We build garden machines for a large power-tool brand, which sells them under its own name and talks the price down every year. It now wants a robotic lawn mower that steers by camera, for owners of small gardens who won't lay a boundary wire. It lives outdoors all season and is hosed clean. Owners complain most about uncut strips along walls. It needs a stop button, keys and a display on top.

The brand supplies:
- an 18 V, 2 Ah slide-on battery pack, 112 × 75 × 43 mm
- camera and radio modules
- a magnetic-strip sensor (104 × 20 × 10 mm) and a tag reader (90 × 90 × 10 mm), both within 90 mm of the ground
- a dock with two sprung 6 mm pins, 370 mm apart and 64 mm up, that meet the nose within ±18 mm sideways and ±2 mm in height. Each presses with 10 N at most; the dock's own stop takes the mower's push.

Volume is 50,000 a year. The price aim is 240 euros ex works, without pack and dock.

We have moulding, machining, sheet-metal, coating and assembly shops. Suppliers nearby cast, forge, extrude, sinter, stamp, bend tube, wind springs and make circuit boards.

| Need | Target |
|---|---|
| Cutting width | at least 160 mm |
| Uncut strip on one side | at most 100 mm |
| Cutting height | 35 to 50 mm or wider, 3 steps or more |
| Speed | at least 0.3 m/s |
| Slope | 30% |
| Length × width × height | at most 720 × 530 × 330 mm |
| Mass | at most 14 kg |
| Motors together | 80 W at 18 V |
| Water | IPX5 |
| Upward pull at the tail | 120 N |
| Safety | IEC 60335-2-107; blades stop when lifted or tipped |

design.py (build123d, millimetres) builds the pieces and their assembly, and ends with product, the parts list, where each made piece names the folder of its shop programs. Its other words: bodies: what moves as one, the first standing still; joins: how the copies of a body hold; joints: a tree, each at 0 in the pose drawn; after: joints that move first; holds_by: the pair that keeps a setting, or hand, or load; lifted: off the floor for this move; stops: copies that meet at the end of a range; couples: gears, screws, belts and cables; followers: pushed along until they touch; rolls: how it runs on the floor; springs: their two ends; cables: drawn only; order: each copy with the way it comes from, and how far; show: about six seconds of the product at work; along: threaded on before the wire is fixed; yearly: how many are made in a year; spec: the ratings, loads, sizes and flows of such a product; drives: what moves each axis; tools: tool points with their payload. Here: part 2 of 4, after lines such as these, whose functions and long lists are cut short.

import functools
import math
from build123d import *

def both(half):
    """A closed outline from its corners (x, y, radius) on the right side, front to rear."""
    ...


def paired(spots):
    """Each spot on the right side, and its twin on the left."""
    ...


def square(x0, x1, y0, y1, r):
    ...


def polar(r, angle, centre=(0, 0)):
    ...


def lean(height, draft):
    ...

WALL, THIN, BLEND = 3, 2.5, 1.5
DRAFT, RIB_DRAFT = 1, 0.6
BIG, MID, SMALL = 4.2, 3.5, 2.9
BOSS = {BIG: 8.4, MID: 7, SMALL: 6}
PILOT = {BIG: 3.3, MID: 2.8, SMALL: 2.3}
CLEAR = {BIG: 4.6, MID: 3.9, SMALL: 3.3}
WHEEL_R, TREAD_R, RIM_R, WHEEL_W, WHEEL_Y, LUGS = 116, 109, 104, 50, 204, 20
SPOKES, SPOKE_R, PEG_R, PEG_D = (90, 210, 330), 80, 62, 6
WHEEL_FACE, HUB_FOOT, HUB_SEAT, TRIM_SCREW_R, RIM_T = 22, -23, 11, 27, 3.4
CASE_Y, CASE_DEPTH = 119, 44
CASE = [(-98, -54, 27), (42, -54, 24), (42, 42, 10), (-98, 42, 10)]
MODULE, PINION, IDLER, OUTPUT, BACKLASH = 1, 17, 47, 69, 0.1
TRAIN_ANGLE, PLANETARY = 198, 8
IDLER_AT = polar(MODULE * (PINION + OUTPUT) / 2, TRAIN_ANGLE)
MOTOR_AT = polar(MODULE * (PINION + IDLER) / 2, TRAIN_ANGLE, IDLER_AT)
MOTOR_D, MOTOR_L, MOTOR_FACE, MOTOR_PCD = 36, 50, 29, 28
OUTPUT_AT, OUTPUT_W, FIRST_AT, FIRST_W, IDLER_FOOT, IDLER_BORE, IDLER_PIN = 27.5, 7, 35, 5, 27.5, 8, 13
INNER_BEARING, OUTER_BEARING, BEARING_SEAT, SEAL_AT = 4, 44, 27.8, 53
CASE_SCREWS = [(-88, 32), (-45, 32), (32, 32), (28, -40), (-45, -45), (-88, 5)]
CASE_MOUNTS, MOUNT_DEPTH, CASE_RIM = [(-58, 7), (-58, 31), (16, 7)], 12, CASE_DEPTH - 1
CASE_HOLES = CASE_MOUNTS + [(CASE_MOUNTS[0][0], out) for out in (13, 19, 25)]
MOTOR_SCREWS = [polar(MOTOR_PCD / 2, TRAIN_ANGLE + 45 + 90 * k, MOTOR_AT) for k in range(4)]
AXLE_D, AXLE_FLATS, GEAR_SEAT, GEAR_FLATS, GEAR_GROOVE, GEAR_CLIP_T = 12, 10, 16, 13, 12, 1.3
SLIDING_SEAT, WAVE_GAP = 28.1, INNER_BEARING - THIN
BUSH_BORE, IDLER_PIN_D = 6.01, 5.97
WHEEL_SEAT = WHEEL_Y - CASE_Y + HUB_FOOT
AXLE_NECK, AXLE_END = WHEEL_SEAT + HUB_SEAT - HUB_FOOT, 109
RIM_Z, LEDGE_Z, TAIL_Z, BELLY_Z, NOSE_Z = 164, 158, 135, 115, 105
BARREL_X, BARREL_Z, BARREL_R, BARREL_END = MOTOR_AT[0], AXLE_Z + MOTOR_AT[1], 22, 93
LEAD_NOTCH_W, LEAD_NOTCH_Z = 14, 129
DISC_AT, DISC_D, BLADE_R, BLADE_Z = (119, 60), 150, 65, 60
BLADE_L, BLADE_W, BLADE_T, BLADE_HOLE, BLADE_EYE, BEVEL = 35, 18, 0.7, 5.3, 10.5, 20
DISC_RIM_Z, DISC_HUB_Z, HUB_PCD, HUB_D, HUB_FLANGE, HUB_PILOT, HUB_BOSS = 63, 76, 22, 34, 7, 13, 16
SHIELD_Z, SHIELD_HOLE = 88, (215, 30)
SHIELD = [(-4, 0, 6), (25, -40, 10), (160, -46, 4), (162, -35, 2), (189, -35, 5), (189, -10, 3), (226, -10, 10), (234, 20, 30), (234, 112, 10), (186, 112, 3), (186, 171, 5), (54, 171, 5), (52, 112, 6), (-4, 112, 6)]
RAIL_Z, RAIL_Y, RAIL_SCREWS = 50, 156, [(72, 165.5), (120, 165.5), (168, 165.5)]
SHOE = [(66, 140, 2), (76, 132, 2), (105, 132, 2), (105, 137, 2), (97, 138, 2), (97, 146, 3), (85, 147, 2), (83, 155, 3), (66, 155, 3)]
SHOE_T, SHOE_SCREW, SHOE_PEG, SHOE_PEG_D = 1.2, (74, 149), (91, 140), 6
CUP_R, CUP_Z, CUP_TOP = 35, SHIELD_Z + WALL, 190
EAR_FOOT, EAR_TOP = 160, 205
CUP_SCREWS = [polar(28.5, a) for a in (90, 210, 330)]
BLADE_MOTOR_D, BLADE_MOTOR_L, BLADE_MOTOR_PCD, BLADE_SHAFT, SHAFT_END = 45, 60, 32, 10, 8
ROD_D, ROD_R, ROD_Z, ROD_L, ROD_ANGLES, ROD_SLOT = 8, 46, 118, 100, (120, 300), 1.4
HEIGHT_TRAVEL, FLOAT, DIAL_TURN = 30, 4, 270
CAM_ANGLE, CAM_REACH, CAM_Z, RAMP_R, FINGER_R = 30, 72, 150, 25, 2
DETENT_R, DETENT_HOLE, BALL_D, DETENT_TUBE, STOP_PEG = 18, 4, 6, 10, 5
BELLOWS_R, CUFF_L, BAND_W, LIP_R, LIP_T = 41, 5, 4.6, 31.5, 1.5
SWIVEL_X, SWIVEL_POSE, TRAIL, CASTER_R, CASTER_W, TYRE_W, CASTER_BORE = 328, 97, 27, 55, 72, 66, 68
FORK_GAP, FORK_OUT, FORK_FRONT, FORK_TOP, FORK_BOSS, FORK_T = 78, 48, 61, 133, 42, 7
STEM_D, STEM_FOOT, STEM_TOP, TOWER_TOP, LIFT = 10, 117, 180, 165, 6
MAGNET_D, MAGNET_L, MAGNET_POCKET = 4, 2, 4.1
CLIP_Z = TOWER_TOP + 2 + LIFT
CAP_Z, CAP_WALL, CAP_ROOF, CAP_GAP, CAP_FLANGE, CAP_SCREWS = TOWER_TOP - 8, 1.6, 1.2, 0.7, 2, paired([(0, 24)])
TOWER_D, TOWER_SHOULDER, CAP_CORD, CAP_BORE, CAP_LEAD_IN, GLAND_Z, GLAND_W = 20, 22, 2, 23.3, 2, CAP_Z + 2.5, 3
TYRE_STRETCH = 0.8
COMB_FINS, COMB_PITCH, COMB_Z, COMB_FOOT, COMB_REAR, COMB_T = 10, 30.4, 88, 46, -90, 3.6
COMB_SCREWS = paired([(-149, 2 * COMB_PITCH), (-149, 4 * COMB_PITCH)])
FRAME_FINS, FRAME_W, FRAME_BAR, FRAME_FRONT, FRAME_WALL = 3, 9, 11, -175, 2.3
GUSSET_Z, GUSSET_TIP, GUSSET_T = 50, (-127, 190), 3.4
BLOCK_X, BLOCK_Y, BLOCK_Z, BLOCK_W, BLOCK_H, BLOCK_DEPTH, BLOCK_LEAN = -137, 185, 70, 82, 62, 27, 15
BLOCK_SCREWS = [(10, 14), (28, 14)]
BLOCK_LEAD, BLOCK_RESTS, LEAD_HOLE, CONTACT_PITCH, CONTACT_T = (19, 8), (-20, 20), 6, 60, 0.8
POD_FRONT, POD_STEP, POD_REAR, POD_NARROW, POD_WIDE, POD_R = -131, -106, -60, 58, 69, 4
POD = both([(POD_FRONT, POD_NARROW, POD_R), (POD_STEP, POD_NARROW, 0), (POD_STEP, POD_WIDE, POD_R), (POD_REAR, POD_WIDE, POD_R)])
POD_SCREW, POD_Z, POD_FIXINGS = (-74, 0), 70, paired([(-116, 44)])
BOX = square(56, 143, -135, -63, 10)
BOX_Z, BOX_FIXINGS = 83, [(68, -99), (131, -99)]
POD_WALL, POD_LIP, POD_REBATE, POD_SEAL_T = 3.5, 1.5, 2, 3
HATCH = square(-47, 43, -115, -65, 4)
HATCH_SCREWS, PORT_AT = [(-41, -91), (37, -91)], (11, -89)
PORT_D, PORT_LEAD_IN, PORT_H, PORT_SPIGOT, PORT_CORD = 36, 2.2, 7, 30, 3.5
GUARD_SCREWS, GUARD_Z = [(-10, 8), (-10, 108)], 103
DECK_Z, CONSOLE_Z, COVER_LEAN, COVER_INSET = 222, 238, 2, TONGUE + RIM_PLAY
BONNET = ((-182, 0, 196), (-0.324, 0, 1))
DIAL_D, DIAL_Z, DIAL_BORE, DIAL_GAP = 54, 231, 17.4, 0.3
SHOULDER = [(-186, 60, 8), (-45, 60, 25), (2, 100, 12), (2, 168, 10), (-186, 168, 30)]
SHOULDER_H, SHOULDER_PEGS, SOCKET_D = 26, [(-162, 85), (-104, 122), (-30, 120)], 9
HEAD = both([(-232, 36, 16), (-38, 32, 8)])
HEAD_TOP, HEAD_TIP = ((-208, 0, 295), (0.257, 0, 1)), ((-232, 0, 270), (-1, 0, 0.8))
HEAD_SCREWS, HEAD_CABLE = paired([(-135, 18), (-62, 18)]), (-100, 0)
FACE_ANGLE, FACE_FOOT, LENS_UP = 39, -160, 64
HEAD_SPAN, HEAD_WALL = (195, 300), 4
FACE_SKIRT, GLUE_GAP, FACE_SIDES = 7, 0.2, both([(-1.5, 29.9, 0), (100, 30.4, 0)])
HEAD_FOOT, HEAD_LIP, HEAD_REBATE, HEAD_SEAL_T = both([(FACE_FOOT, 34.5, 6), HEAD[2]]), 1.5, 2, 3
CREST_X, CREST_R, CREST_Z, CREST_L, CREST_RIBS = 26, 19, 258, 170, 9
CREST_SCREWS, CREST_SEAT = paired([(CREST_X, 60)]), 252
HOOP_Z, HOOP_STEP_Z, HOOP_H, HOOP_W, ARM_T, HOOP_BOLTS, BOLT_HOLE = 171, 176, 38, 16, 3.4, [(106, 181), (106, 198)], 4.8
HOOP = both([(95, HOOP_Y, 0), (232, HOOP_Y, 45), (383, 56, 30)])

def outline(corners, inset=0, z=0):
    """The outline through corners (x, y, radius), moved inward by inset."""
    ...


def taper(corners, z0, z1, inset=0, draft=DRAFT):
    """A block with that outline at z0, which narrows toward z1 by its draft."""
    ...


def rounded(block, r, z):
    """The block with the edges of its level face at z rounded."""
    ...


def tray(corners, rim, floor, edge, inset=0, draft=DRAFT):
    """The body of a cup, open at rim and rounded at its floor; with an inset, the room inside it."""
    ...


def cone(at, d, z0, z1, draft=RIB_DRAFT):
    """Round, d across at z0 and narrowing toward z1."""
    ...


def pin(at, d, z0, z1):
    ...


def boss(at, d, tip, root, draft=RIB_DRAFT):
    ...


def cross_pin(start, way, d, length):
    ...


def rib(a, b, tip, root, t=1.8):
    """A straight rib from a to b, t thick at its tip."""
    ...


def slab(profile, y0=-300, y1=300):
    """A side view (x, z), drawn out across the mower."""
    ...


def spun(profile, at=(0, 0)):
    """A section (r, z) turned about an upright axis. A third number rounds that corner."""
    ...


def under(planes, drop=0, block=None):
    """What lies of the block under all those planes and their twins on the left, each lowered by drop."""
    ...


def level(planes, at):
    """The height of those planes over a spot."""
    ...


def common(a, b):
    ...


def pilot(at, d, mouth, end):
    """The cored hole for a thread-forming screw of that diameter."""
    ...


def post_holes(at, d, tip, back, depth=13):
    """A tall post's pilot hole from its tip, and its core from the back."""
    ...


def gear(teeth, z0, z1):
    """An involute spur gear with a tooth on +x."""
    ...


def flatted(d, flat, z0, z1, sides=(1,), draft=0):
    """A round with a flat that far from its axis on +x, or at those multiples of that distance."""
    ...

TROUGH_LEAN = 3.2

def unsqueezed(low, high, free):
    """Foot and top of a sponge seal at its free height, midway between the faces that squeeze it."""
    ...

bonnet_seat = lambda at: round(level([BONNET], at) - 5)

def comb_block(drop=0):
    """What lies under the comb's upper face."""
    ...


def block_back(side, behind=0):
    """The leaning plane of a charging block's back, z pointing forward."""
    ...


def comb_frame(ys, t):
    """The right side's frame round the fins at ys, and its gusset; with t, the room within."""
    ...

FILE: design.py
def make_comb():
    ys, top, below = [(k - (COMB_FINS - 1) / 2) * COMB_PITCH for k in range(COMB_FINS)], COMB_Z + WALL, comb_block()
    mirrored = lambda shapes: [*shapes, *(s.mirror(Plane.XZ) for s in shapes)]
    plate = slab([(-183, 101), (-182.4, 93), (-177.5, COMB_Z), (-139, COMB_Z), (COMB_REAR - 2, 62.5), (COMB_REAR - 2, 101)], ys[0], ys[-1])
    # The plate is cut away round the sensor pod, and a bar along that edge ties the four short fins
    bay, bar_z = both([(-135, 59, 2), (-118, 72.5, 0), (-70, 72.5, 0)]), 64
    bar = common(taper(bay, bar_z, 101, -THIN, -RIB_DRAFT), taper(square(-150, -100, -73, 73, 0), bar_z, 101, draft=0))
    with BuildPart() as comb:
        add([common(shape, below) for shape in (plate, bar)])
        add(taper(bay, bar_z - 4, 101, draft=RIB_DRAFT), mode=Mode.SUBTRACT)
        shapes = mirrored(comb_frame(ys[-FRAME_FINS:], 0))
        for y in ys:
            rear = [(FRAME_FRONT, 51.5), (FRAME_FRONT, 101)] if abs(y) >= ys[-FRAME_FINS] else [(-168, COMB_FOOT), (-160, COMB_FOOT), (-136.5, bar_z + 1), (-136.5, 101)]
            shapes.append(common(slab([(-197, 101), (-195.5, 64), *rear]), rib((-200, y), (-80, y), COMB_FOOT, 101, COMB_T)))
        add([common(s, below) for s in shapes])
        slots = [square(x - 19, x + 7, y - 6.5, y + 6.5, 6) for x, y in COMB_SCREWS]
        add([taper(s, top - 1, NOSE_Z, -THIN) for s in slots])
        add(mirrored(comb_frame(ys[-FRAME_FINS:], FRAME_WALL)), mode=Mode.SUBTRACT)
        holes = [taper(s, COMB_Z - 1, NOSE_Z - WALL) for s in slots] + [pin(at, CLEAR[BIG], COMB_Z, NOSE_Z) for at in COMB_SCREWS]
        # Drains of the plate, the frames and the gussets
        holes += [pin(at, 5, COMB_Z - 1, top + 1) for at in paired([(-167, 3 * COMB_PITCH)])] + [pin(at, 2.5, COMB_FOOT - 1, COMB_FOOT + 4) for at in paired([(-165, y) for y in ys[-FRAME_FINS:]])]
        holes += mirrored([taper(square(-126, -121.5, 149, 160, 2), GUSSET_Z + 4, GUSSET_Z - 1)])
        holes += [cross_pin(start, (-1, 0, 0), d, GUSSET_T + 5) for start, d in GUSSET_HOLES]
        add(holes, mode=Mode.SUBTRACT)
    return comb.part


# The gussets' holes are cored level, and are wide enough for the leaning screws and leads
GUSSET_HOLES = [(block_back(side, GUSSET_T / 2).from_local_coords((side * u, v)) + Vector(GUSSET_T / 2 + 2, 0, 0), d)
                for (u, v), d in (*((at, 4.8) for at in BLOCK_SCREWS), (BLOCK_LEAD, LEAD_HOLE)) for side in (1, -1)]
BLOCK_FACE, BLOCK_BOSSES = square(-BLOCK_W / 2, BLOCK_W / 2, -BLOCK_H / 2, BLOCK_H / 2, 11), [(side * u, v) for u, v in BLOCK_SCREWS for side in (1, -1)]


def make_charge_block():
    """Own frame: z points forward from its back."""
    body = lambda t: Solid.make_loft([outline(BLOCK_FACE, t, 0), outline(BLOCK_FACE, t + 0.4, BLOCK_DEPTH - 7 - 0.4 * t), outline(BLOCK_FACE, 0.6 * t + 6, BLOCK_DEPTH - t)], ruled=True)
    seat, contacts = BLOCK_DEPTH - 4, [(-CONTACT_PITCH / 2, 0), (CONTACT_PITCH / 2, 0)]
    with BuildPart() as block:
        add(body(0))
        add(body(THIN), mode=Mode.SUBTRACT)
        # Bosses and rests of the lid
        posts = [*(boss(at, BOSS[MID], THIN, BLOCK_DEPTH) for at in BLOCK_BOSSES), *(rib((u, 1 - BLOCK_H / 2), (u, 7 - BLOCK_H / 2), THIN, BLOCK_DEPTH, 1.4) for u in BLOCK_RESTS)]
        add([common(post, body(1)) for post in posts] + [boss(at, BOSS[SMALL], seat - 4, BLOCK_DEPTH - 1) for at in contacts])
        add(taper(square(-25, 25, -9, 9, 8), BLOCK_DEPTH - 1, seat - 4))
        add([pilot(at, MID, THIN, BLOCK_DEPTH - 3) for at in BLOCK_BOSSES] + [pilot(at, SMALL, seat - 5, BLOCK_DEPTH - 1.5) for at in contacts], mode=Mode.SUBTRACT)
        add(taper(square(-23, 23, -7, 7, 6.5), BLOCK_DEPTH, seat - 5), mode=Mode.SUBTRACT)
    return block.part


def make_block_lid():
    """Lies flush in the block's back, and is turned over for the left side. Two screws hold it, and the gusset's two pass through it."""
    with BuildPart() as lid:
        add(taper(BLOCK_FACE, 0, THIN, THIN + 0.3))
        add([*(pin(at, CLEAR[MID], 0, THIN) for at in BLOCK_BOSSES), pin(BLOCK_LEAD, LEAD_HOLE, 0, THIN)], mode=Mode.SUBTRACT)
    return lid.part


CONTACT = square(-36, 36, -10, 10, 3)


def make_contact():
    with BuildPart() as contact:
        add(taper(CONTACT, 0, CONTACT_T, draft=0))
        with GridLocations(CONTACT_PITCH, 1, 2, 1):
            Cylinder(CLEAR[SMALL] / 2, 4, mode=Mode.SUBTRACT)
    return contact.part


@functools.cache
def make_right_reflector():
    band = [(-186, 55, 4), (-174.1, 55, 3), (-174.1, 158.1, 22.1), (-140, 158.1, 3), (-140, 169, 4), (-186, 169, 33)]
    with BuildPart() as reflector:
        add(tray(band, LEDGE_Z, 132, 2.6))
        add(taper(band, LEDGE_Z, 134, 2), mode=Mode.SUBTRACT)
    return reflector.part


def make_left_reflector():
    with BuildPart() as reflector:
        add(mirror(make_right_reflector(), Plane.XZ, mode=Mode.PRIVATE))
    return reflector.part


# Covers under the tub


def pod_rebate(plan, rim):
    return taper(plan, rim, rim - POD_REBATE, POD_LIP)


def make_pod_seal(plan, rim):
    """Sponge tape in a pod's rebate, which the pod's screws squeeze from 3 to 2 on the tub."""
    levels, inset = unsqueezed(rim - POD_REBATE, rim, POD_SEAL_T), lean(POD_REBATE, DRAFT)
    with BuildPart() as seal:
        add(taper(plan, *levels, inset + POD_LIP, 0))
        add(taper(plan, *levels, inset + POD_WALL, 0), mode=Mode.SUBTRACT)
    return seal.part


def make_sensor_pod():
    body = lambda t, r: [tray(square(POD_STEP, POD_REAR, -POD_WIDE, POD_WIDE, r), NOSE_Z, POD_Z, 3, t), tray(square(POD_FRONT, POD_STEP + 3, -POD_NARROW, POD_NARROW, r), NOSE_Z, POD_Z - 4, 3, t)]
    with BuildPart() as pod:
        add(body(0, POD_R))
        add([*body(POD_WALL, POD_WALL + BLEND), taper(square(-115, -95, -54, 54, 0), NOSE_Z, POD_Z + POD_WALL), pod_rebate(POD, NOSE_Z)], mode=Mode.SUBTRACT)
        add([boss(POD_SCREW, 12, NOSE_Z, POD_Z + 1), *(boss(at, BOSS[BIG] - 0.4, NOSE_Z, POD_Z - 3) for at in POD_FIXINGS)])
        add([cone(POD_SCREW, 9, POD_Z - 1, NOSE_Z - WALL), pin(POD_SCREW, CLEAR[MID], POD_Z, NOSE_Z), *(pilot(at, BIG, NOSE_Z, POD_Z) for at in POD_FIXINGS)], mode=Mode.SUBTRACT)
        # Flutes in the front edge
        add([slab([(-132, POD_Z - 1), (-132, POD_Z - 5), (-128, POD_Z - 5)], y - 1, y + 1) for y in (-45, -15, 15, 45)], mode=Mode.SUBTRACT)
    return pod.part


def make_radio_pod():
    with BuildPart() as pod:
        add(tray(BOX, BELLY_Z, BOX_Z, 3))
        add([tray(BOX, BELLY_Z, BOX_Z, 3, POD_WALL), pod_rebate(BOX, BELLY_Z)], mode=Mode.SUBTRACT)
        add([boss(at, BOSS[MID], BELLY_Z, BOX_Z + 1) for at in BOX_FIXINGS])
        add([pilot(at, MID, BELLY_Z, BOX_Z + 4.5) for at in BOX_FIXINGS], mode=Mode.SUBTRACT)
    return pod.part


def make_hatch():
    face = BELLY_Z - THIN
    track = square(-35, 31, -112, -68, 15)
    with BuildPart() as hatch:
        add(taper(HATCH, BELLY_Z, face))
        add([taper(track, face + 1, face - 0.8) - taper(track, face + 1, face - 0.8, 1.5, -DRAFT), boss(PORT_AT, PORT_SPIGOT, BELLY_Z + PORT_H, BELLY_Z - 1), boss(PORT_AT, PORT_SPIGOT + PORT_CORD, BELLY_Z + PORT_LEAD_IN, BELLY_Z - 1, 2)])
        add([cone(PORT_AT, 26, face - 1, BELLY_Z + PORT_H - 2, 2), *(pin(at, CLEAR[SMALL], face - 2, BELLY_Z) for at in HATCH_SCREWS)], mode=Mode.SUBTRACT)
        add([pin(polar(7, a, PORT_AT), 3.5, BELLY_Z, BELLY_Z + PORT_H) for a in range(0, 360, 60)], mode=Mode.SUBTRACT)
    return hatch.part


def make_guard():
    """The ramp ahead of the shield, which keeps grass from running in over it."""
    plan, ramp = square(-46, -3, -9, 114, 3), lambda t: Plane(Vector(-20, 0, GUARD_Z) + Vector(0.28, 0, 0.96) * t, z_dir=(-0.28, 0, -0.96))
    with BuildPart() as guard:
        add(taper(plan, BELLY_Z, GUARD_Z).split(ramp(0), Keep.BOTTOM))
        add(taper(plan, BELLY_Z, GUARD_Z + THIN, THIN).split(ramp(THIN), Keep.BOTTOM), mode=Mode.SUBTRACT)
        add([boss(at, 11, BELLY_Z, GUARD_Z + 1) for at in GUARD_SCREWS])
        add([h for at in GUARD_SCREWS for h in (cone(at, 7.6, GUARD_Z - 1, BELLY_Z - WALL), pin(at, CLEAR[MID], GUARD_Z, BELLY_Z))], mode=Mode.SUBTRACT)
    return guard.part


# Wheel drives: z runs outward along the axle, y is up on the left side


def case_slot(reach=2):
    """The blind slot in the left case's underside, from its floor to that far outside."""
    wall = Plane((0, CASE[0][1], 0), x_dir=(1, 0, 0), z_dir=(0, -1, 0))
    return wall * taper(square(7, 17, CASE_RIM - 6, CASE_RIM - 3, 0.8), -1.1, reach, draft=-DRAFT)


@functools.cache
def make_left_drive_case():
    top, pocket = CASE[2][1], MOTOR_D + 0.6
    with BuildPart() as case:
        add(tray(CASE, CASE_RIM, 0, 3, draft=RIB_DRAFT))
        add(tray(CASE, CASE_RIM, 0, 3, THIN, RIB_DRAFT), mode=Mode.SUBTRACT)
        # Motor pocket, bearing seat, idler pin's boss, and screw posts that stand 1 above the rim to limit the seal's squeeze
        solids = [boss(MOTOR_AT, pocket + 5, MOTOR_FACE + THIN, 1), boss((0, 0), 33, INNER_BEARING + 8, 1), boss(IDLER_AT, 10.6, IDLER_FOOT - 0.3, 1), *(boss(at, BOSS[MID], CASE_DEPTH, 1) for at in CASE_SCREWS)]
        solids += [taper(square(x - 4, x + 4, top - 14, top - 1.5, 1), out + 4, 1, draft=-RIB_DRAFT) for x, out in CASE_MOUNTS[1:]]
        solids += [rib(polar(15, a), polar(39.5, a), 10, 1) for a in (0, 90)] + [rib((0, -15), (0, -52), 10, 1), rib(polar(15, TRAIN_ANGLE), polar(55, TRAIN_ANGLE), 10, 1)]
        add(solids)
        holes = [boss(MOTOR_AT, pocket, MOTOR_FACE, -1), pin(MOTOR_AT, 22.2, MOTOR_FACE - 1, MOTOR_FACE + 4), *(pin(at, 3.3, MOTOR_FACE - 1, MOTOR_FACE + 4) for at in MOTOR_SCREWS)]
        holes += [pin((0, 0), SLIDING_SEAT, THIN, 14), cone((0, 0), 29.2, INNER_BEARING + 8, INNER_BEARING + 7, 30), pin(IDLER_AT, IDLER_PIN_D - 0.06, IDLER_PIN, IDLER_FOOT), cone(IDLER_AT, 4.6, IDLER_PIN, THIN), case_slot()]
        holes += [h for at in CASE_SCREWS for h in post_holes(at, MID, CASE_DEPTH, -1, 12)] + [cross_pin((x, top + 1, out), (0, -1, 0), PILOT[BIG], MOUNT_DEPTH + 1) for x, out in CASE_HOLES]
        add(holes, mode=Mode.SUBTRACT)
    return case.part


@functools.cache
def make_left_drive_lid():
    face = CASE_DEPTH + WALL
    with BuildPart() as lid:
        add(rounded(taper(CASE, CASE_DEPTH, face), 1.2, face))
        add(taper(CASE, CASE_DEPTH + 1, CASE_RIM - 2, THIN + 0.2) - taper(CASE, CASE_DEPTH + 1, CASE_RIM - 2, THIN + 1.8, -DRAFT))
        # Bearing and seal housing, idler pin's boss
        add([spun([(0, CASE_DEPTH), (17.2, CASE_DEPTH), (17, SEAL_AT + 1), (14, SEAL_AT + 2.5), (13.9, SEAL_AT + 5), (0, SEAL_AT + 5)]), cone(IDLER_AT, 11, CASE_DEPTH + 1, face + 3.5), cone(IDLER_AT, 11, CASE_DEPTH + 1, FIRST_AT + FIRST_W + 0.3)])
        # A ring round the end of the motor's shaft keeps the pinion in mesh
        add(cone(MOTOR_AT, 11, CASE_DEPTH + 1, FIRST_AT + FIRST_W + 1) - boss(MOTOR_AT, 7, CASE_DEPTH, FIRST_AT))
        holes = [pin((0, 0), BEARING_SEAT, CASE_DEPTH - 1, OUTER_BEARING + 8), cone((0, 0), 29, CASE_DEPTH, CASE_DEPTH + 1, 30), pin((0, 0), 22, CASE_DEPTH, SEAL_AT + 6), pin(IDLER_AT, 6.05, 40, 48.3)]
        add(holes + [pin(at, CLEAR[MID], CASE_DEPTH, face) for at in CASE_SCREWS], mode=Mode.SUBTRACT)
    return lid.part


def make_right_drive_case():
    with BuildPart() as case:
        add(mirror(make_left_drive_case(), Plane.XZ, mode=Mode.PRIVATE))
        # Notch in the lower edge, beside the shield
        foot = -CASE[0][1]
        add(taper(square(-19.5, 12.5, foot - 13, foot - 1.5, 1), 6.5, 1, draft=-RIB_DRAFT))
        add(taper(square(-17, 10, foot - 10.5, foot + 2, 1), -1, 4), mode=Mode.SUBTRACT)
    return case.part


def make_right_drive_lid():
    with BuildPart() as lid:
        add(mirror(make_left_drive_lid(), Plane.XZ, mode=Mode.PRIVATE))
    return lid.part


GASKET_T, GASKET_TAB, GASKET_SINK = 9.4, 3.3, 1


def make_drive_gasket():
    """Sponge collar between the drive case and the tub's motor trough, thicker below, with a tab over the notch in the tub's side."""
    with BuildPart() as gasket:
        collar = taper(square(-24, 24, -24, 23, 5), 0, -GASKET_T - 3).split(Plane((0, 0, -GASKET_T), z_dir=(0, -lean(1, TROUGH_LEAN), 1)))
        add([collar, taper(square(-22, 22, 19, LEAD_NOTCH_Z - BARREL_Z + 6, 3), 0, -GASKET_TAB)])
        add(boss((0, 0), MOTOR_D - 2, 0, -GASKET_T - 3), mode=Mode.SUBTRACT)
    return gasket.part


def pinion_bore(z0, z1):
    return flatted(6, 2.53, z0, z1)


def make_motor_pinion():
    with BuildPart() as pinion:
        add(gear(PINION, 0, FIRST_W + 1))
        add(pinion_bore(0, FIRST_W + 1), mode=Mode.SUBTRACT)
    return pinion.part


def make_idler_gear():
    with BuildPart() as idler:
        add([gear(PINION, 0, FIRST_AT - IDLER_FOOT), gear(IDLER, FIRST_AT - IDLER_FOOT, FIRST_AT - IDLER_FOOT + FIRST_W)])
        Cylinder(IDLER_BORE / 2, 60, mode=Mode.SUBTRACT)
    return idler.part

def output_bore(z0, z1):
    return flatted(GEAR_SEAT + 0.1, GEAR_FLATS / 2 + 0.05, z0, z1, (1, -1))


def web_recess(face, floor):
    return spun([(12.5, face), (13, floor), (29.5, floor), (30, face)])


OUTPUT_RECESSES = (0, 1.2), (OUTPUT_W, OUTPUT_W - 1.2)


def make_output_gear():
    with BuildPart() as output:
        add(gear(OUTPUT, 0, OUTPUT_W))
        add([output_bore(0, OUTPUT_W), *(web_recess(*levels) for levels in OUTPUT_RECESSES)], mode=Mode.SUBTRACT)
    return output.part


# (diameter, from, to) of each step of the axle: bearing, gear, bearing and wheel, M8 thread
AXLE_STEPS = [(AXLE_D, INNER_BEARING, INNER_BEARING + 8), (GEAR_SEAT, INNER_BEARING + 8, OUTER_BEARING), (AXLE_D, OUTER_BEARING, AXLE_NECK), (8, AXLE_NECK, AXLE_END)]
# The gear sits on two flats, between their shoulders and an E-clip
AXLE_GROOVE = (OUTPUT_AT - GEAR_CLIP_T - 0.05, OUTPUT_AT)
CHAMFER = 0.5


def stepped(steps, bore=0):
    """A turned shaft with a chamfer at both ends."""
    profile = [p for d, z0, z1 in steps for p in ((d / 2, z0), (d / 2, z1))]
    (r0, z0), (r1, z1) = profile[0], profile[-1]
    return spun([(bore / 2, z0), (r0 - CHAMFER, z0), (r0, z0 + CHAMFER), *profile[1:-1], (r1, z1 - CHAMFER), (r1 - CHAMFER, z1), (bore / 2, z1)])


def make_axle():
    with BuildPart() as axle:
        add(stepped(AXLE_STEPS))
        add(pin((0, 0), GEAR_SEAT + 2, *AXLE_GROOVE) - pin((0, 0), GEAR_GROOVE, *AXLE_GROOVE), mode=Mode.SUBTRACT)
        flats = [(GEAR_FLATS, 0, OUTPUT_AT + OUTPUT_W), (AXLE_FLATS, WHEEL_SEAT, AXLE_END)]
        add([taper(square(side * width / 2, side * 10, -10, 10, 0), z0, z1, draft=0) for width, z0, z1 in flats for side in (1, -1)], mode=Mode.SUBTRACT)
    return axle.part


def rim_radius(z):
    return RIM_R - lean(z + WHEEL_W / 2, RIB_DRAFT)


def spoked(corners, angle):
    """An outline drawn along +x, turned to that angle."""
    return [(*polar(math.hypot(x, y), angle + math.degrees(math.atan2(y, x))), r) for x, y, r in corners]


@functools.cache
def make_wheel_rim():
    half, face = WHEEL_W / 2, WHEEL_FACE
    pockets = [spoked([(30, -11, 6), (48, -21, 6), (84, -25, 7), (84, 25, 7), (48, 21, 6), (30, 11, 6)], a + 60) for a in SPOKES]
    nicks = [spoked([(50, side * 13, 1.5), (84, side * 13, 1.5), (77, side * 37, 1.5)], a) for a in SPOKES for side in (1, -1)]
    with BuildPart() as rim:
        add(spun([(rim_radius(-half), -half), (rim_radius(half), half), (96, half), (92, face), (13.5, face), (13, HUB_SEAT), (0, HUB_SEAT), (0, HUB_FOOT), (9, HUB_FOOT), (9.4, HUB_SEAT - WALL, BLEND), (15.8, HUB_SEAT - WALL),
                  (16.4, face - WALL, BLEND), (93, face - WALL), (97, half - WALL), (rim_radius(half) - RIM_T, half - WALL, BLEND), (rim_radius(-half) - RIM_T, -half)]))
        # Ribs behind the face, bosses for the trim
        solids = [rib(polar(8, a), polar(rim_radius(half) - 2, a), -half + WALL, half - 1) for a in range(0, 360, 30) if a not in SPOKES]
        solids = [common(shape, spun([(0, -half), (RIM_R, -half), (RIM_R, half - 1), (96.5, half - 1), (92.5, face - 1), (0, face - 1)])) for shape in solids]
        solids += [taper(p, face - 1, face - 9, -THIN) for p in pockets] + [boss(polar(PEG_R, a), PEG_D + 5, face - 10, face - 1) for a in SPOKES] + [boss(polar(TRIM_SCREW_R, SPOKES[0]), BOSS[SMALL], face - 10, face - 1)]
        add(solids)
        holes = [taper(p, face + 1, face - 6.5, draft=3) for p in pockets] + [taper(n, face + 1, face - 1.2, draft=5) for n in nicks]
        holes += [flatted(AXLE_D + 0.1, AXLE_FLATS / 2 + 0.05, HUB_FOOT, HUB_SEAT, (1, -1)), spun([(0, HUB_SEAT), (13, HUB_SEAT), (13.5, face), (0, face)])]
        holes += [cone(polar(PEG_R, a), PEG_D, face, face - 7.5) for a in SPOKES] + [pilot(polar(TRIM_SCREW_R, SPOKES[0]), SMALL, face, face - 8)]
        add(holes, mode=Mode.SUBTRACT)
    return rim.part


LUG_W, LUG_GAP = 4.6, 26


def make_tyre():
    half = WHEEL_W / 2
    # A lug is drawn standing on z, across the tread along x
    lug = lambda z0, z1, a: Plane((0, 0, 0), x_dir=(0, 0, 1), z_dir=(*polar(1, a), 0)) * taper(square(z0, z1, -LUG_W / 2, LUG_W / 2, 0.8), WHEEL_R, TREAD_R - 3, draft=-9)
    with BuildPart() as tyre:
        seat = [(TREAD_R - 1.5, 0, -half), (rim_radius(-half), 0, -half), (rim_radius(half), 0, half), (TREAD_R - 1.5, 0, half)]
        add(Solid.revolve(Face(Wire([Edge.make_three_point_arc(seat[0], (TREAD_R, 0, 0), seat[-1]), *(Edge.make_line(a, b) for a, b in zip(seat, seat[1:]))])), 360, Axis.Z))
        pitch = 360 / LUGS
        add([shape for k in range(LUGS) for shape in (lug(-12, 12, pitch * (k + 0.25)), lug(LUG_GAP / 2, half - 2, pitch * (k + 0.75)), lug(2 - half, -LUG_GAP / 2, pitch * (k + 0.75)))])
    return tyre.part


def make_wheel_back():
    r = rim_radius(-WHEEL_W / 2) - RIM_T - 0.3
    with BuildPart() as back:
        add(spun([(10, 0), (r, 0), (r - 0.05, WALL), (10.05, WALL)]))
        # A flat keeps the gate's scar clear of the rim
        split(bisect_by=Plane((r - 0.6, 0, 0), z_dir=(1, 0, lean(1, DRAFT))), keep=Keep.BOTTOM)
    return back.part


def make_wheel_trim():
    """Own frame: z = 0 on the wheel's face."""
    arm = lambda a: spoked([(8, -13, 5), (SPOKE_R, -8.5, 5), (SPOKE_R, 8.5, 5), (8, 13, 5)], a)
    body = lambda t: [*(tray(arm(a), 0, 7, 2.5, t, 8) for a in SPOKES), rounded(cone((0, 0), 38 - 2 * t, 0, 11 - t, 8), 3 - t, 11 - t)]
    screw_at = polar(TRIM_SCREW_R, SPOKES[0])
    with BuildPart() as trim:
        add(body(0))
        add(body(2), mode=Mode.SUBTRACT)
        add([*(shape for a in SPOKES for shape in (cone(polar(PEG_R, a), PEG_D + 0.1, 0, -6.5), boss(polar(PEG_R, a), PEG_D + 1, 0, 6))), boss(screw_at, 10, 0, 6)])
        add([*(cone(polar(PEG_R, a), 2.8, -6.5, 5) for a in SPOKES), boss(screw_at, 6.4, 2, 12), pin(screw_at, CLEAR[SMALL], -1, 3)], mode=Mode.SUBTRACT)
    return trim.part


# Cutter


EARS, EAR_BORE, FACE_GROOVE = [polar(ROD_R, a) for a in ROD_ANGLES], ROD_D + 0.2, CUP_Z + WALL - 1.15


def make_motor_cup(machined=True):
    """Own frame: the disc's axis is z.."""
    reach = CAM_REACH - RAMP_R + 4
    with BuildPart() as cup:
        add(boss((0, 0), 2 * CUP_R, CUP_Z, CUP_TOP))
        add([*(cone(at, ROD_D + 5.6, CUP_TOP, end) for at in EARS for end in (EAR_FOOT, EAR_TOP)), *(rib(polar(CUP_R - 1, a), polar(ROD_R, a), EAR_FOOT, CUP_TOP, 3.4) for a in ROD_ANGLES)])
        # The finger that rests on the height cam
        way = (*polar(1, CAM_ANGLE), 0)
        add([cross_pin((*polar(CUP_R - 1, CAM_ANGLE), CUP_TOP), way, 2 * FINGER_R, reach - CUP_R + 1).split(Plane((0, 0, CUP_TOP)), Keep.BOTTOM), rib(polar(CUP_R - 1, CAM_ANGLE), polar(reach, CAM_ANGLE), CUP_TOP + FLOAT + 6, CUP_TOP, 2 * FINGER_R - 0.21)])
        add([rib(polar(CUP_R - 2, CAM_ANGLE), polar(CUP_R + 6, CAM_ANGLE), CUP_TOP - 20, CUP_TOP, 3.2)])
        add(boss((0, 0), 2 * (CUP_R - THIN), CUP_Z + WALL, CUP_TOP + 0.1), mode=Mode.SUBTRACT)
        add([boss(at, BOSS[BIG] + 0.6, CUP_Z + 13, CUP_Z + 1) for at in CUP_SCREWS])
        holes = [pilot(at, BIG, CUP_Z, CUP_Z + 11) for at in CUP_SCREWS] + [pin(at, EAR_BORE, EAR_FOOT, EAR_TOP) if machined else cone(at, ROD_D - 0.2, EAR_TOP, EAR_FOOT) for at in EARS]
        # Rebate in which the shield squeezes the bellows' lip by a fifth
        holes.append(pin((0, 0), 2 * CUP_R + 2, CUP_Z - 1, CUP_Z + 0.8 * LIP_T) - boss((0, 0), 2 * LIP_R, CUP_Z - 1, CUP_Z + 2, DRAFT))
        # Groove of the O-ring under the motor's face
        holes.append(spun([(19.2, CUP_Z + 4), (19.3, FACE_GROOVE), (21.3, FACE_GROOVE), (21.4, CUP_Z + 4)]))
        add(holes + [pin((0, 0), 22.2, CUP_Z, CUP_Z + 4), *(pin(polar(BLADE_MOTOR_PCD / 2, a), 4.4, CUP_Z, CUP_Z + 4) for a in range(45, 360, 90))], mode=Mode.SUBTRACT)
    return cup.part


POST_D, POST_FLAT, POST_SIDES, POST_TOP = 12.6, 4, (1, -1.15), 4


RAMP_T, RAMP_PAST = 2.8, 14


def cam_ramp():
    """A ring wall cut down to a helix. It runs a little past both end settings, and its two ends lean by their draft."""
    pitch, sweep = HEIGHT_TRAVEL * 360 / DIAL_TURN, DIAL_TURN + 2 * RAMP_PAST
    # The finger's round underside touches the ramp at its inner, steeper edge
    slope = pitch / (2 * math.pi * (RAMP_R - RAMP_T / 2))
    low = CUP_TOP - CAM_Z - FINGER_R * math.hypot(1, slope) - pitch * (DIAL_TURN + RAMP_PAST) / 360
    high = low + pitch * sweep / 360 + 1
    ring = spun([(RAMP_R + side * (RAMP_T / 2 + lean(high - z, RIB_DRAFT)), z) for side, z in ((-1, 1), (1, 1), (1, high), (-1, high))])
    gap = taper([(0, 0, 0), (*polar(2 * RAMP_R, sweep), 0), (*polar(2 * RAMP_R, 0), 0)], 0, high + 1, draft=-DRAFT)
    helix = Edge.make_helix(pitch, pitch * (sweep + 10) / 360, RAMP_R, (0, 0, low - pitch * 5 / 360)).rotate(Axis.Z, -5)
    section = Face(Wire.make_polygon([(*polar(RAMP_R + side * RAMP_T, -5), (helix @ 0).Z + z) for side, z in ((-1, 0), (1, 0), (1, high), (-1, high))]))
    return (ring - gap - Solid.sweep(section, helix, is_frenet=True)).rotate(Axis.Z, CAM_ANGLE + 180 - DIAL_TURN - RAMP_PAST)


def make_height_cam():
    """Own frame: z = 0 under its flange, the detent on +x. A helical ramp lifts the finger one step for each quarter turn.."""
    top = DIAL_Z - CAM_Z
    beside = 2 * math.degrees(math.asin((DETENT_TUBE + STOP_PEG + 0.1) / 4 / DETENT_R))
    with BuildPart() as cam:
        add([cone((0, 0), 56, 0, WALL), cam_ramp()])
        # Column with a shoulder under the cover, a seat for the O-ring and two unlike flats for the dial
        add([spun([(0, 1), (11.2, 1), (10.5, top - 11.3), (DIAL_BORE / 2 - 0.15, top - 11.3), (DIAL_BORE / 2 - 0.2, top - 7), (7, top - 7), (7, top - 4.3), (0, top - 4.3)]), flatted(POST_D, POST_FLAT, top - 5, top + POST_TOP, POST_SIDES, RIB_DRAFT)])
        add([cone(polar(DETENT_R, a), STOP_PEG, 1, -5) for a in (beside, -DIAL_TURN - beside)])
        holes = [cone((0, 0), 16.8, 0, top - 14), cone((0, 0), 9, top - 15, top - 9.5), pilot((0, 0), MID, top + POST_TOP, top - 7.5)]
        add(holes + [pin(polar(DETENT_R, -a), DETENT_HOLE, 0, WALL) for a in range(0, DIAL_TURN + 1, 90)], mode=Mode.SUBTRACT)
    return cam.part


GRIP = square(-24, 24, -6.5, 6.5, 6)


def make_dial():
    """Own frame: z = 0 on the floor of its recess."""
    with BuildPart() as dial:
        add(rounded(cone((0, 0), DIAL_D, DIAL_GAP, 7.5), 1.5, 7.5))
        add(cone((0, 0), DIAL_D - 4.4, DIAL_GAP, 4.5), mode=Mode.SUBTRACT)
        add(cone((0, 0), DIAL_BORE - 0.2, 5, -4.3, DRAFT))
        add([flatted(POST_D + 0.2, POST_FLAT + 0.1, -5, POST_TOP, POST_SIDES, RIB_DRAFT), boss((0, 0), CLEAR[MID], POST_TOP, 8, DRAFT)], mode=Mode.SUBTRACT)
        # Index line
        add(rib(polar(12, 135), polar(24, 135), 7, 8, 1.5), mode=Mode.SUBTRACT)
        # The grip's seat, with room for its gate's scar on either side
        add([Rot(0, 0, 45) * taper(plan, 7.6, 6.5, -0.2) for plan in (GRIP, square(-2.5, 2.5, -7.3, 7.3, 0.5))], mode=Mode.SUBTRACT)
    return dial.part


def make_dial_grip():
    with BuildPart() as grip:
        add(tray(GRIP, 0, 12, 2.5, draft=3))
        add(taper(GRIP, 0, 10, 2, 3), mode=Mode.SUBTRACT)
        add(boss((0, 0), 10.4, 0, 11))
        add([boss((0, 0), 7, 2, 13), pin((0, 0), CLEAR[MID], 0, 3)], mode=Mode.SUBTRACT)
    return grip.part


def shield_block(drop=0):
    """What lies under the shield's upper face, which turns down at the rear."""
    top = SHIELD_Z + WALL - drop
    return slab([(-40, top), (214, top), (222, top - 1.5), (229, top - 5), (235, top - 11), (270, top - 11), (270, 0), (-40, 0)])


def make_shield():
    top, on_disc = SHIELD_Z + WALL, lambda at: (DISC_AT[0] + at[0], DISC_AT[1] + at[1])
    with BuildPart() as shield:
        add(common(taper(SHIELD, top, 70), shield_block()) - shield_block(WALL))
        # Lip along the left edge
        add(common(rib((28, -38.6), (158, -44.3), 70, SHIELD_Z + 1, 2.4), slab([(27, top), (50, 74), (150, 74), (159, top)])))
        add([boss(at, BOSS[MID], top + 9, top - 1) for at in RAIL_SCREWS])
        holes = [cone(DISC_AT, 44, SHIELD_Z, top), cone(SHIELD_HOLE, 15, 80, top + 1)]
        add(holes + [pin(on_disc(at), CLEAR[BIG], SHIELD_Z, top) for at in CUP_SCREWS] + [pilot(at, MID, SHIELD_Z, top + 7.5) for at in RAIL_SCREWS], mode=Mode.SUBTRACT)
    return shield.part


RAIL_WALL = [(RAIL_Y + WALL, RAIL_Z + WALL), (RAIL_Y + WALL + 1.8, SHIELD_Z - WALL)]


def make_side_rail():
    bars = [(60, 141, 2), (74, 130, 2), (213, 130, 2), (213, 138, 2), (191, 138, 2), (191, 147, 2), (203, 147, 2), (203, RAIL_Y + WALL, 2), (60, RAIL_Y + WALL, 0)]
    with BuildPart() as rail:
        add(taper(bars, RAIL_Z + WALL, RAIL_Z))
        add(taper(square(100, 146, 139, 146.5, 3), RAIL_Z + 4, RAIL_Z - 1), mode=Mode.SUBTRACT)
        # Peg and screw boss of the shoe
        add([cone(SHOE_PEG, SHOE_PEG_D, RAIL_Z, RAIL_Z - SHOE_T - 0.3), boss(SHOE_SCREW, BOSS[MID], RAIL_Z + 9, RAIL_Z + 1)])
        add(pilot(SHOE_SCREW, MID, RAIL_Z, RAIL_Z + 9), mode=Mode.SUBTRACT)
        # The wall leans outward by 3.2 degrees, for the mould shuts there, up to the flange under the shield
        section = [(RAIL_Y, RAIL_Z + WALL), *RAIL_WALL, (170.5, SHIELD_Z - WALL), (170.4, SHIELD_Z), (RAIL_WALL[1][0] - WALL, SHIELD_Z)]
        wall = Solid.extrude(Face(Wire.make_polygon([(50, y, z) for y, z in section])), (160, 0, 0))
        add(common(wall, slab([(61, RAIL_Z), (185, RAIL_Z), (184, SHIELD_Z), (62, SHIELD_Z)])))
        add([pin(at, CLEAR[MID], SHIELD_Z - 4, SHIELD_Z) for at in RAIL_SCREWS], mode=Mode.SUBTRACT)
    return rail.part


SHOE_HOLES = [(SHOE_SCREW, CLEAR[MID]), (SHOE_PEG, SHOE_PEG_D + 0.3)]


def make_rail_shoe():
    """Takes the wear where the rail's nose rides over edging stones."""
    with BuildPart() as shoe:
        add(taper(SHOE, 0, SHOE_T, draft=0))
        add([pin(at, d, 0, SHOE_T) for at, d in SHOE_HOLES], mode=Mode.SUBTRACT)
    return shoe.part


HUB_STEPS = [(HUB_PILOT, -WALL, 0), (HUB_D, 0, HUB_FLANGE), (HUB_BOSS, HUB_FLANGE, HUB_FLANGE + 4)]
SHAFT_FLAT, SET_SCREW_Z = 3.5, HUB_FLANGE / 2
HUB_BORE, HUB_HOLES = SHAFT_END, [polar(HUB_PCD / 2, a) for a in (0, 120, 240)]
# A screw in the shaft's end clamps the hub against the shaft's shoulder, and the set screw on the flat keeps it from turning
SHAFT_OUT, SHAFT_TAP, END_WASHER = CUP_Z + WALL - DISC_HUB_Z - 0.5, 12, 1


def make_disc_hub():
    """Own frame: z = 0 on the disc."""
    with BuildPart() as hub:
        add(stepped(HUB_STEPS, HUB_BORE))
        add([*(pin(at, 4, 0, HUB_FLANGE) for at in HUB_HOLES), cross_pin((0, 0, SET_SCREW_Z), (-1, 0, 0), 4, HUB_D)], mode=Mode.SUBTRACT)
    return hub.part


PAD_Z = BLADE_Z + 1.2
# The blades' inserts are set with heat from above: the knurl melts into a smaller hole, and the flange can't be drawn through
INSERT_L, INSERT_HOLE, INSERT_KNURL, INSERT_FLANGE = 8, 5.6, 6.3, 8


def make_disc():
    """Own frame: its axis is z, the first blade on +x."""
    under_side = [(HUB_PILOT / 2 + 0.05, DISC_HUB_Z), (24, DISC_HUB_Z), (48, DISC_RIM_Z + 2), (DISC_D / 2 - 2, DISC_RIM_Z + 1), (DISC_D / 2 - 1.9, DISC_RIM_Z), (DISC_D / 2 - 0.1, DISC_RIM_Z)]
    upper_side = [(DISC_D / 2, DISC_RIM_Z + 4), (49, DISC_RIM_Z + 5), (25, DISC_HUB_Z + WALL), (HUB_PILOT / 2 + 0.05, DISC_HUB_Z + WALL)]
    pivots = [polar(BLADE_R, a) for a in (0, 120, 240)]
    with BuildPart() as disc:
        add(spun(under_side + upper_side))
        add([shape for at in pivots for shape in (boss(at, 11.6, PAD_Z, DISC_RIM_Z + 3, 10), boss(at, 2 * INSERT_KNURL, PAD_Z + INSERT_L, DISC_RIM_Z + 2.5))])
        # Swept ribs that throw the clippings clear of the blades
        for a in (0, 120, 240):
            sweep = [polar(r, a + turn) for r, turn in ((73.5, -24), (62, -20), (53, -10), (49.5, 4), (51, 18))]
            add([rib(p, q, DISC_RIM_Z + 0.2, DISC_RIM_Z + 3, 1.6) for p, q in zip(sweep, sweep[1:])])
        add([pin(at, INSERT_HOLE, PAD_Z, PAD_Z + INSERT_L) for at in pivots] + [pin(at, 4.4, DISC_HUB_Z, DISC_HUB_Z + WALL) for at in HUB_HOLES], mode=Mode.SUBTRACT)
        add([pin(polar(HUB_PCD / 2 + 1, a), 3, DISC_HUB_Z, DISC_HUB_Z + WALL) for a in (60, 180, 300)], mode=Mode.SUBTRACT)
    return disc.part


BLADE = square(-BLADE_EYE, BLADE_L - BLADE_EYE, -BLADE_W / 2, BLADE_W / 2, 0)


def make_blade():
    """Own frame: the pivot is z, the tip on +x. Both long edges cut, for the disc turns either way."""
    half, run = BLADE_W / 2, BLADE_T / math.tan(math.radians(BEVEL))
    with BuildPart() as blade:
        with BuildSketch(Plane.YZ.offset(-BLADE_EYE)):
            Polygon((-half, 0), (half, 0), (half - run, BLADE_T), (run - half, BLADE_T), align=None)
        extrude(amount=BLADE_L)
        Cylinder(BLADE_HOLE / 2, 4, mode=Mode.SUBTRACT)
    return blade.part


# Caster: the swivel is z, and the wheel trails on +x

# The arms deepen from the hoop to the eyes
HOOP_CORNER, HOOP_DEEP, ARM_DEEP, EYE_HOLE, EYE_SEAT, EYE_OUT, EYE_POCKET = -43, 26, 38, 5.5, 46, 56, 33
NECK_W, NECK_DRAFT, NECK_FOOT = 40, 3.2, CASTER_R + HOOP_DEEP / 2
NECK = [(-FORK_FRONT, CASTER_R), (1 - FORK_FRONT, NECK_FOOT), (-36, 129), (0, 129), (0, 123), (-31.6, 123), (FORK_T + 0.6 - FORK_FRONT, NECK_FOOT), (FORK_T - FORK_FRONT, CASTER_R)]


def neck_sides():
    return taper(square(-FORK_FRONT - 15, 40, -NECK_W / 2, NECK_W / 2, 0), CASTER_R, NECK[2][1], draft=NECK_DRAFT)


def make_caster_fork(machined=True):
    hoop = both([(-FORK_FRONT, 25, 8), (HOOP_CORNER, FORK_OUT, 10), (TRAIL + 20, FORK_OUT, 0)])
    depths = [(-FORK_FRONT - 1, HOOP_DEEP), (HOOP_CORNER + 6, HOOP_DEEP), (TRAIL - 8, ARM_DEEP)]
    side_view = slab([(x, CASTER_R + way * deep / 2) for way in (1, -1) for x, deep in depths[::way]])
    band = lambda to: common(taper(hoop, CASTER_R, to, draft=1.5) - taper(hoop, CASTER_R, to, FORK_T, -1.5), side_view)
    r, pocket, inner = FORK_BOSS / 2, EYE_POCKET / 2, FORK_GAP / 2
    # Each eye is a cup, with a collar round the screw's head
    eye = spun([(EYE_HOLE / 2, inner), (4, inner), (r - 1.5, inner + 0.9), (r, inner + 2.4), (r, EYE_OUT - 1.5), (r - 1.5, EYE_OUT), (pocket, EYE_OUT), (pocket - 0.6, EYE_SEAT),
                (10, EYE_SEAT), (9.5, EYE_OUT - 1), (6.5, EYE_OUT - 1), (6, EYE_SEAT), (EYE_HOLE / 2, EYE_SEAT)])
    on_axle = [Location((TRAIL, 0, CASTER_R), (angle, 0, 0)) for angle in (90, -90)]
    with BuildPart() as fork:
        add([band(CASTER_R + r), band(CASTER_R - r)])
        add([place * pin((0, 0), EYE_POCKET + 1, EYE_SEAT - 1, EYE_OUT) for place in on_axle], mode=Mode.SUBTRACT)
        add([place * eye for place in on_axle])
        add([common(slab(NECK), neck_sides()), cone((0, 0), 23, 123, FORK_TOP, 2), cone((0, 0), 23, 123, STEM_FOOT, 2), cone((0, 0), 31, 123, 129, 2)])
        add(pin((0, 0), STEM_D, STEM_FOOT, FORK_TOP) if machined else cone((0, 0), STEM_D - 0.6, FORK_TOP, STEM_FOOT), mode=Mode.SUBTRACT)
    return fork.part


STEM_STEPS = [(STEM_D + 0.04, STEM_FOOT, FORK_TOP), (STEM_D, FORK_TOP, CLIP_Z), (8, CLIP_Z, CLIP_Z + 1.05), (STEM_D, CLIP_Z + 1.05, STEM_TOP)]


def make_caster_stem():
    with BuildPart() as stem:
        add(stepped(STEM_STEPS))
        add(pin((0, 0), MAGNET_POCKET, STEM_TOP - MAGNET_L, STEM_TOP), mode=Mode.SUBTRACT)
    return stem.part


CAP_PLAN = [(15.5, 0, 14), (0, 41, 6), (-15.5, 0, 14), (0, -41, 6)]


def make_stem_cap():
    """Own frame: z = 0 on the tower's gussets. It clears the stem and its clip, so nothing brakes the caster's drop.."""
    bore, pilot_r, gland, roof = CAP_BORE / 2, TOWER_D / 2 + 0.25, GLAND_Z + GLAND_W - CAP_Z, STEM_TOP + CAP_GAP - CAP_Z
    gland_r, roof_r, blend = bore - lean(gland - CAP_LEAD_IN, RIB_DRAFT), pilot_r - lean(roof - gland, DRAFT), CAP_WALL / 2
    with BuildPart() as cap:
        add(taper(CAP_PLAN, 0, CAP_FLANGE))
        add(spun([(0, 0), (bore + CAP_WALL + 1, 0), (bore + CAP_WALL + 1, CAP_FLANGE), (bore + CAP_WALL, CAP_FLANGE, blend), (gland_r + CAP_WALL, gland + 1, blend), (pilot_r + CAP_WALL, gland + 2.4, blend),
                  (roof_r + CAP_WALL, roof + CAP_ROOF, blend + CAP_ROOF), (0, roof + CAP_ROOF)]))
        add(spun([(0, 0), (bore + lean(CAP_LEAD_IN, 18), 0), (bore, CAP_LEAD_IN), (gland_r, gland, 0.4), (pilot_r, gland, 0.4), (roof_r, roof, blend), (0, roof)]), mode=Mode.SUBTRACT)
        add([pin(at, CLEAR[SMALL], 0, CAP_FLANGE) for at in CAP_SCREWS], mode=Mode.SUBTRACT)
    return cap.part


CASTER_BEARING = 22
CASTER_AXLE_STEPS = [(8, -FORK_GAP / 2, -CASTER_BEARING), (11, -CASTER_BEARING, CASTER_BEARING), (8, CASTER_BEARING, FORK_GAP / 2)]
CASTER_TAP = 12


def make_caster_axle():
    with BuildPart() as axle:
        add(stepped(CASTER_AXLE_STEPS))
        for side in (1, -1):
            end = side * FORK_GAP / 2
            add([pin((0, 0), 5, end, end - side * CASTER_TAP), pin((0, 0), 4.2, end, end - side * (CASTER_TAP + 3))], mode=Mode.SUBTRACT)
    return axle.part


def make_caster_hub():
    """One of two like halves, which meet at z = 0 and clamp the tyre."""
    r, edge, seat = CASTER_BORE / 2, CASTER_W / 2, CASTER_BEARING + 7
    with BuildPart() as hub:
        add(spun([(r - 0.4, 0), (r, TYRE_W / 2), (r + 2, TYRE_W / 2), (r + 1.9, edge - 0.5), (r - 2, edge), (r - 6, edge - 4), (15, edge - 5), (13, edge - 3), (8.6, edge - 3), (8.5, seat), (10.88, seat), (10.95, CASTER_BEARING), (11.5, CASTER_BEARING - 1),
                  (13.4, CASTER_BEARING - 1), (13.6, edge - 7.5, BLEND), (r - 5, edge - 6.5), (r - 3.5, edge - 5), (r - 3.1, 0)]))
    return hub.part


def make_caster_tyre():
    r, edge = CASTER_BORE / 2, TYRE_W / 2
    crown = lambda depth: Edge.make_three_point_arc((r + 8 - depth, 0, -edge), (CASTER_R - depth, 0, 0), (r + 8 - depth, 0, edge))
    bore = r - TYRE_STRETCH
    sides = [(r + 8, 0, edge), (bore, 0, edge), (bore - 0.4, 0, 0), (bore, 0, -edge), (r + 8, 0, -edge)]
    with BuildPart() as tyre:
        add(Solid.revolve(Face(Wire([crown(0), *(Edge.make_line(a, b) for a, b in zip(sides, sides[1:]))])), 360, Axis.Z))
        # Staggered chevron grooves
        core = Solid.revolve(Face(Wire([crown(0.8), Edge.make_line((r + 7.2, 0, edge), (r + 7.2, 0, -edge))])), 360, Axis.Z)
        for side in (1, -1):
            groove = [(side * z, y, 0) for z, y in ((2, 0), (12, 7), (22, 7), (22, 10), (11, 10), (2, 3.6))]
            groove = Plane((0, 0, 0), x_dir=(0, 0, 1), z_dir=(1, 0, 0)) * taper(groove, 46, 58, draft=0)
            add([Rot(0, 0, 24 * k + 6 * side) * (groove - core) for k in range(15)], mode=Mode.SUBTRACT)
    return tyre.part


# On top


def head_body(t):
    body = under([HEAD_TOP, HEAD_TIP], t, taper(HEAD, *HEAD_SPAN, t))
    on_top = lambda e: all(abs(level([HEAD_TOP], (v.X, v.Y)) - v.Z - t * math.hypot(1, HEAD_TOP[1][0])) < 0.01 for v in e.vertices())
    return body.fillet(5.5 - t, [e for e in body.edges() if on_top(e)])


def head_underside():
    """What lies under the head: the bonnet, and the air under its overhanging face."""
    foot = level([BONNET], (FACE_FOOT, 0))
    return slab([(-270, foot + (FACE_FOOT + 270) * math.tan(math.radians(FACE_ANGLE))), (FACE_FOOT, foot), (0, level([BONNET], (0, 0))), (0, 150), (-270, 150)])


# The face's own frame: x runs up its slope, z points out of it
FACE = Plane((FACE_FOOT, 0, level([BONNET], (FACE_FOOT, 0))), x_dir=(-math.cos(math.radians(FACE_ANGLE)), 0, math.sin(math.radians(FACE_ANGLE))), z_dir=(-math.sin(math.radians(FACE_ANGLE)), 0, -math.cos(math.radians(FACE_ANGLE))))
PANEL = Plane(HEAD_TOP[0], x_dir=(1, 0, -HEAD_TOP[1][0]), z_dir=HEAD_TOP[1])
PANEL_PLAN = both([(10, 26, 8), (160, 23, 5)])
CAMERA_SCREWS = [(LENS_UP, -20), (LENS_UP, 20)]


def make_head():
    with BuildPart() as head:
        add(head_body(0))
        add([head_body(HEAD_WALL), under([BONNET], -HEAD_REBATE, taper(HEAD_FOOT, *HEAD_SPAN, HEAD_LIP))], mode=Mode.SUBTRACT)
        add([under([HEAD_TOP], 2, boss(at, BOSS[MID], *HEAD_SPAN)) for at in HEAD_SCREWS])
        add(head_underside(), mode=Mode.SUBTRACT)
        # Ribs that the face's skirt rests on
        add([under([HEAD_TOP], 3, rib((x, side * 26), (x, side * 30.6), 200, 300, 2)).split(FACE.offset(-FACE_SKIRT), Keep.BOTTOM) for x in (-200, -170) for side in (1, -1)])
        add(PANEL * taper(PANEL_PLAN, 1, -1.5, -0.5, 16), mode=Mode.SUBTRACT)
        add([h for at in HEAD_SCREWS for h in (pilot(at, MID, bonnet_seat(at) + 2, bonnet_seat(at) + 15), boss(at, 3.2, bonnet_seat(at) + 17, 300))], mode=Mode.SUBTRACT)
    return head.part


def make_head_panel():
    """The radio window in the head's top."""
    with BuildPart() as panel:
        add(taper(PANEL_PLAN, 0, 1.5, 0.4))
    return panel.part


def face_body(t):
    """The face's outside, a shallow tray that follows the head's walls and the bonnet; with t, the room within."""
    room = taper(HEAD, *HEAD_SPAN, HEAD_WALL + GLUE_GAP + t) - under([BONNET], -HEAD_REBATE - t)
    return common(FACE.to_local_coords(room), taper(FACE_SIDES, -FACE_SKIRT, -t, t, RIB_DRAFT))


def make_head_face():
    lens = (LENS_UP, 0)
    with BuildPart() as face:
        add(face_body(0))
        add(face_body(THIN), mode=Mode.SUBTRACT)
        add([cone(lens, 34, -1, -8, 20), *(boss(at, BOSS[SMALL], -14, -1) for at in CAMERA_SCREWS)])
        add([cone(lens, 30, 0, -6, 20), pin(lens, 14.2, -5, -9), *(pilot(at, SMALL, -14, -THIN) for at in CAMERA_SCREWS)], mode=Mode.SUBTRACT)
    return face.part


def make_head_seal():
    """Sponge tape under the head and its face, which the head's screws squeeze from 3 to 2 on the bonnet."""
    foot, top = unsqueezed(0, HEAD_REBATE, HEAD_SEAL_T)
    with BuildPart() as seal:
        add(under([BONNET], -top, taper(HEAD_FOOT, *HEAD_SPAN, HEAD_LIP)))
        add([taper(HEAD_FOOT, *HEAD_SPAN, HEAD_WALL), under([BONNET], -foot)], mode=Mode.SUBTRACT)
    return seal.part


@functools.cache
def make_right_shoulder():
    (x, _, z), normal = BONNET
    roof = [((x, 0, z + SHOULDER_H), normal), ((x, 167, z + 13), (normal[0] + 0.04, 0.7, 1)), ((-184, 0, z + 18), (-1.2, 0, 1)), ((-22, 0, level([BONNET], (-22, 0)) + SHOULDER_H), (0.1, 0, 1))]
    with BuildPart() as shoulder:
        add(under(roof, 0, taper(SHOULDER, 185, 290)))
        add(under(roof, WALL, taper(SHOULDER, 185, 290, WALL)), mode=Mode.SUBTRACT)
        add([under(roof, 1, boss(at, PEG_D + 2, 185, 290)) for at in SHOULDER_PEGS])
        add(under([BONNET]), mode=Mode.SUBTRACT)
        # Pegs that push into the cover's rubber sockets
        add([pin(at, PEG_D, bonnet_seat(at) - 4, bonnet_seat(at) + 8) for at in SHOULDER_PEGS])
        add([cone(at, 3.4, bonnet_seat(at) - 4, level(roof, at) - 3.5) for at in SHOULDER_PEGS], mode=Mode.SUBTRACT)
    return shoulder.part


def make_left_shoulder():
    with BuildPart() as shoulder:
        add(mirror(make_right_shoulder(), Plane.XZ, mode=Mode.PRIVATE))
    return shoulder.part


def make_crest():
    """The ribbed bar across the back, behind the head."""

    def arch(r, y0, y1):
        flare = lean(CREST_Z - DECK_Z, DRAFT)
        ends = [(CREST_X - r, y0 - 2, CREST_Z), (CREST_X - r - flare, y0 - 2, DECK_Z), (CREST_X + r + flare, y0 - 2, DECK_Z), (CREST_X + r, y0 - 2, CREST_Z)]
        section = Wire([Edge.make_three_point_arc(ends[0], (CREST_X, y0 - 2, CREST_Z + r), ends[-1]), *(Edge.make_line(a, b) for a, b in zip(ends, ends[1:]))])
        return common(Solid.extrude(Face(section), (0, y1 - y0 + 4, 0)), taper(square(-20, 70, y0, y1, 0), DECK_Z, CREST_Z + 30, draft=RIB_DRAFT))

    half = CREST_L / 2
    with BuildPart() as crest:
        add([arch(CREST_R - 1.5, -half, half), *(arch(CREST_R, y - 3.5, y + 3.5) for y in ((k - (CREST_RIBS - 1) / 2) * 17 for k in range(CREST_RIBS)))])
        add(arch(CREST_R - 4, THIN - half, half - THIN), mode=Mode.SUBTRACT)
        add([boss(at, BOSS[MID], CREST_SEAT + WALL, CREST_Z + CREST_R - 3) for at in CREST_SCREWS])
        add([pilot(at, MID, CREST_SEAT + WALL, CREST_Z + CREST_R - 4.5) for at in CREST_SCREWS], mode=Mode.SUBTRACT)
    return crest.part


# Both ends of the arms slant by 3.4 degrees, for the mould shuts there
ARM_END, ARM_SLANT = 190, 0.06
# The lower edge steps up behind the arms
HOOP_STEP = [(ARM_END - 16, HOOP_Z - 1), (ARM_END - 4, HOOP_STEP_Z), (450, HOOP_STEP_Z), (450, HOOP_Z - 1)]
HOOP_RIBS = 6


def hoop_body(inset, draft, top=HOOP_Z + HOOP_H):
    return taper([(40, y, r) if x < 100 else (x, y, r) for x, y, r in HOOP], HOOP_Z, top, inset, draft)


def across(shape, x, slant, keep=Keep.TOP):
    """What lies of the shape behind a plane across the handle."""
    return shape.split(Plane((x, 0, HOOP_Z), z_dir=(1, 0, slant)), keep)


def between_arms():
    return across(hoop_body(ARM_T, COVER_LEAN), ARM_END, ARM_SLANT, Keep.BOTTOM)
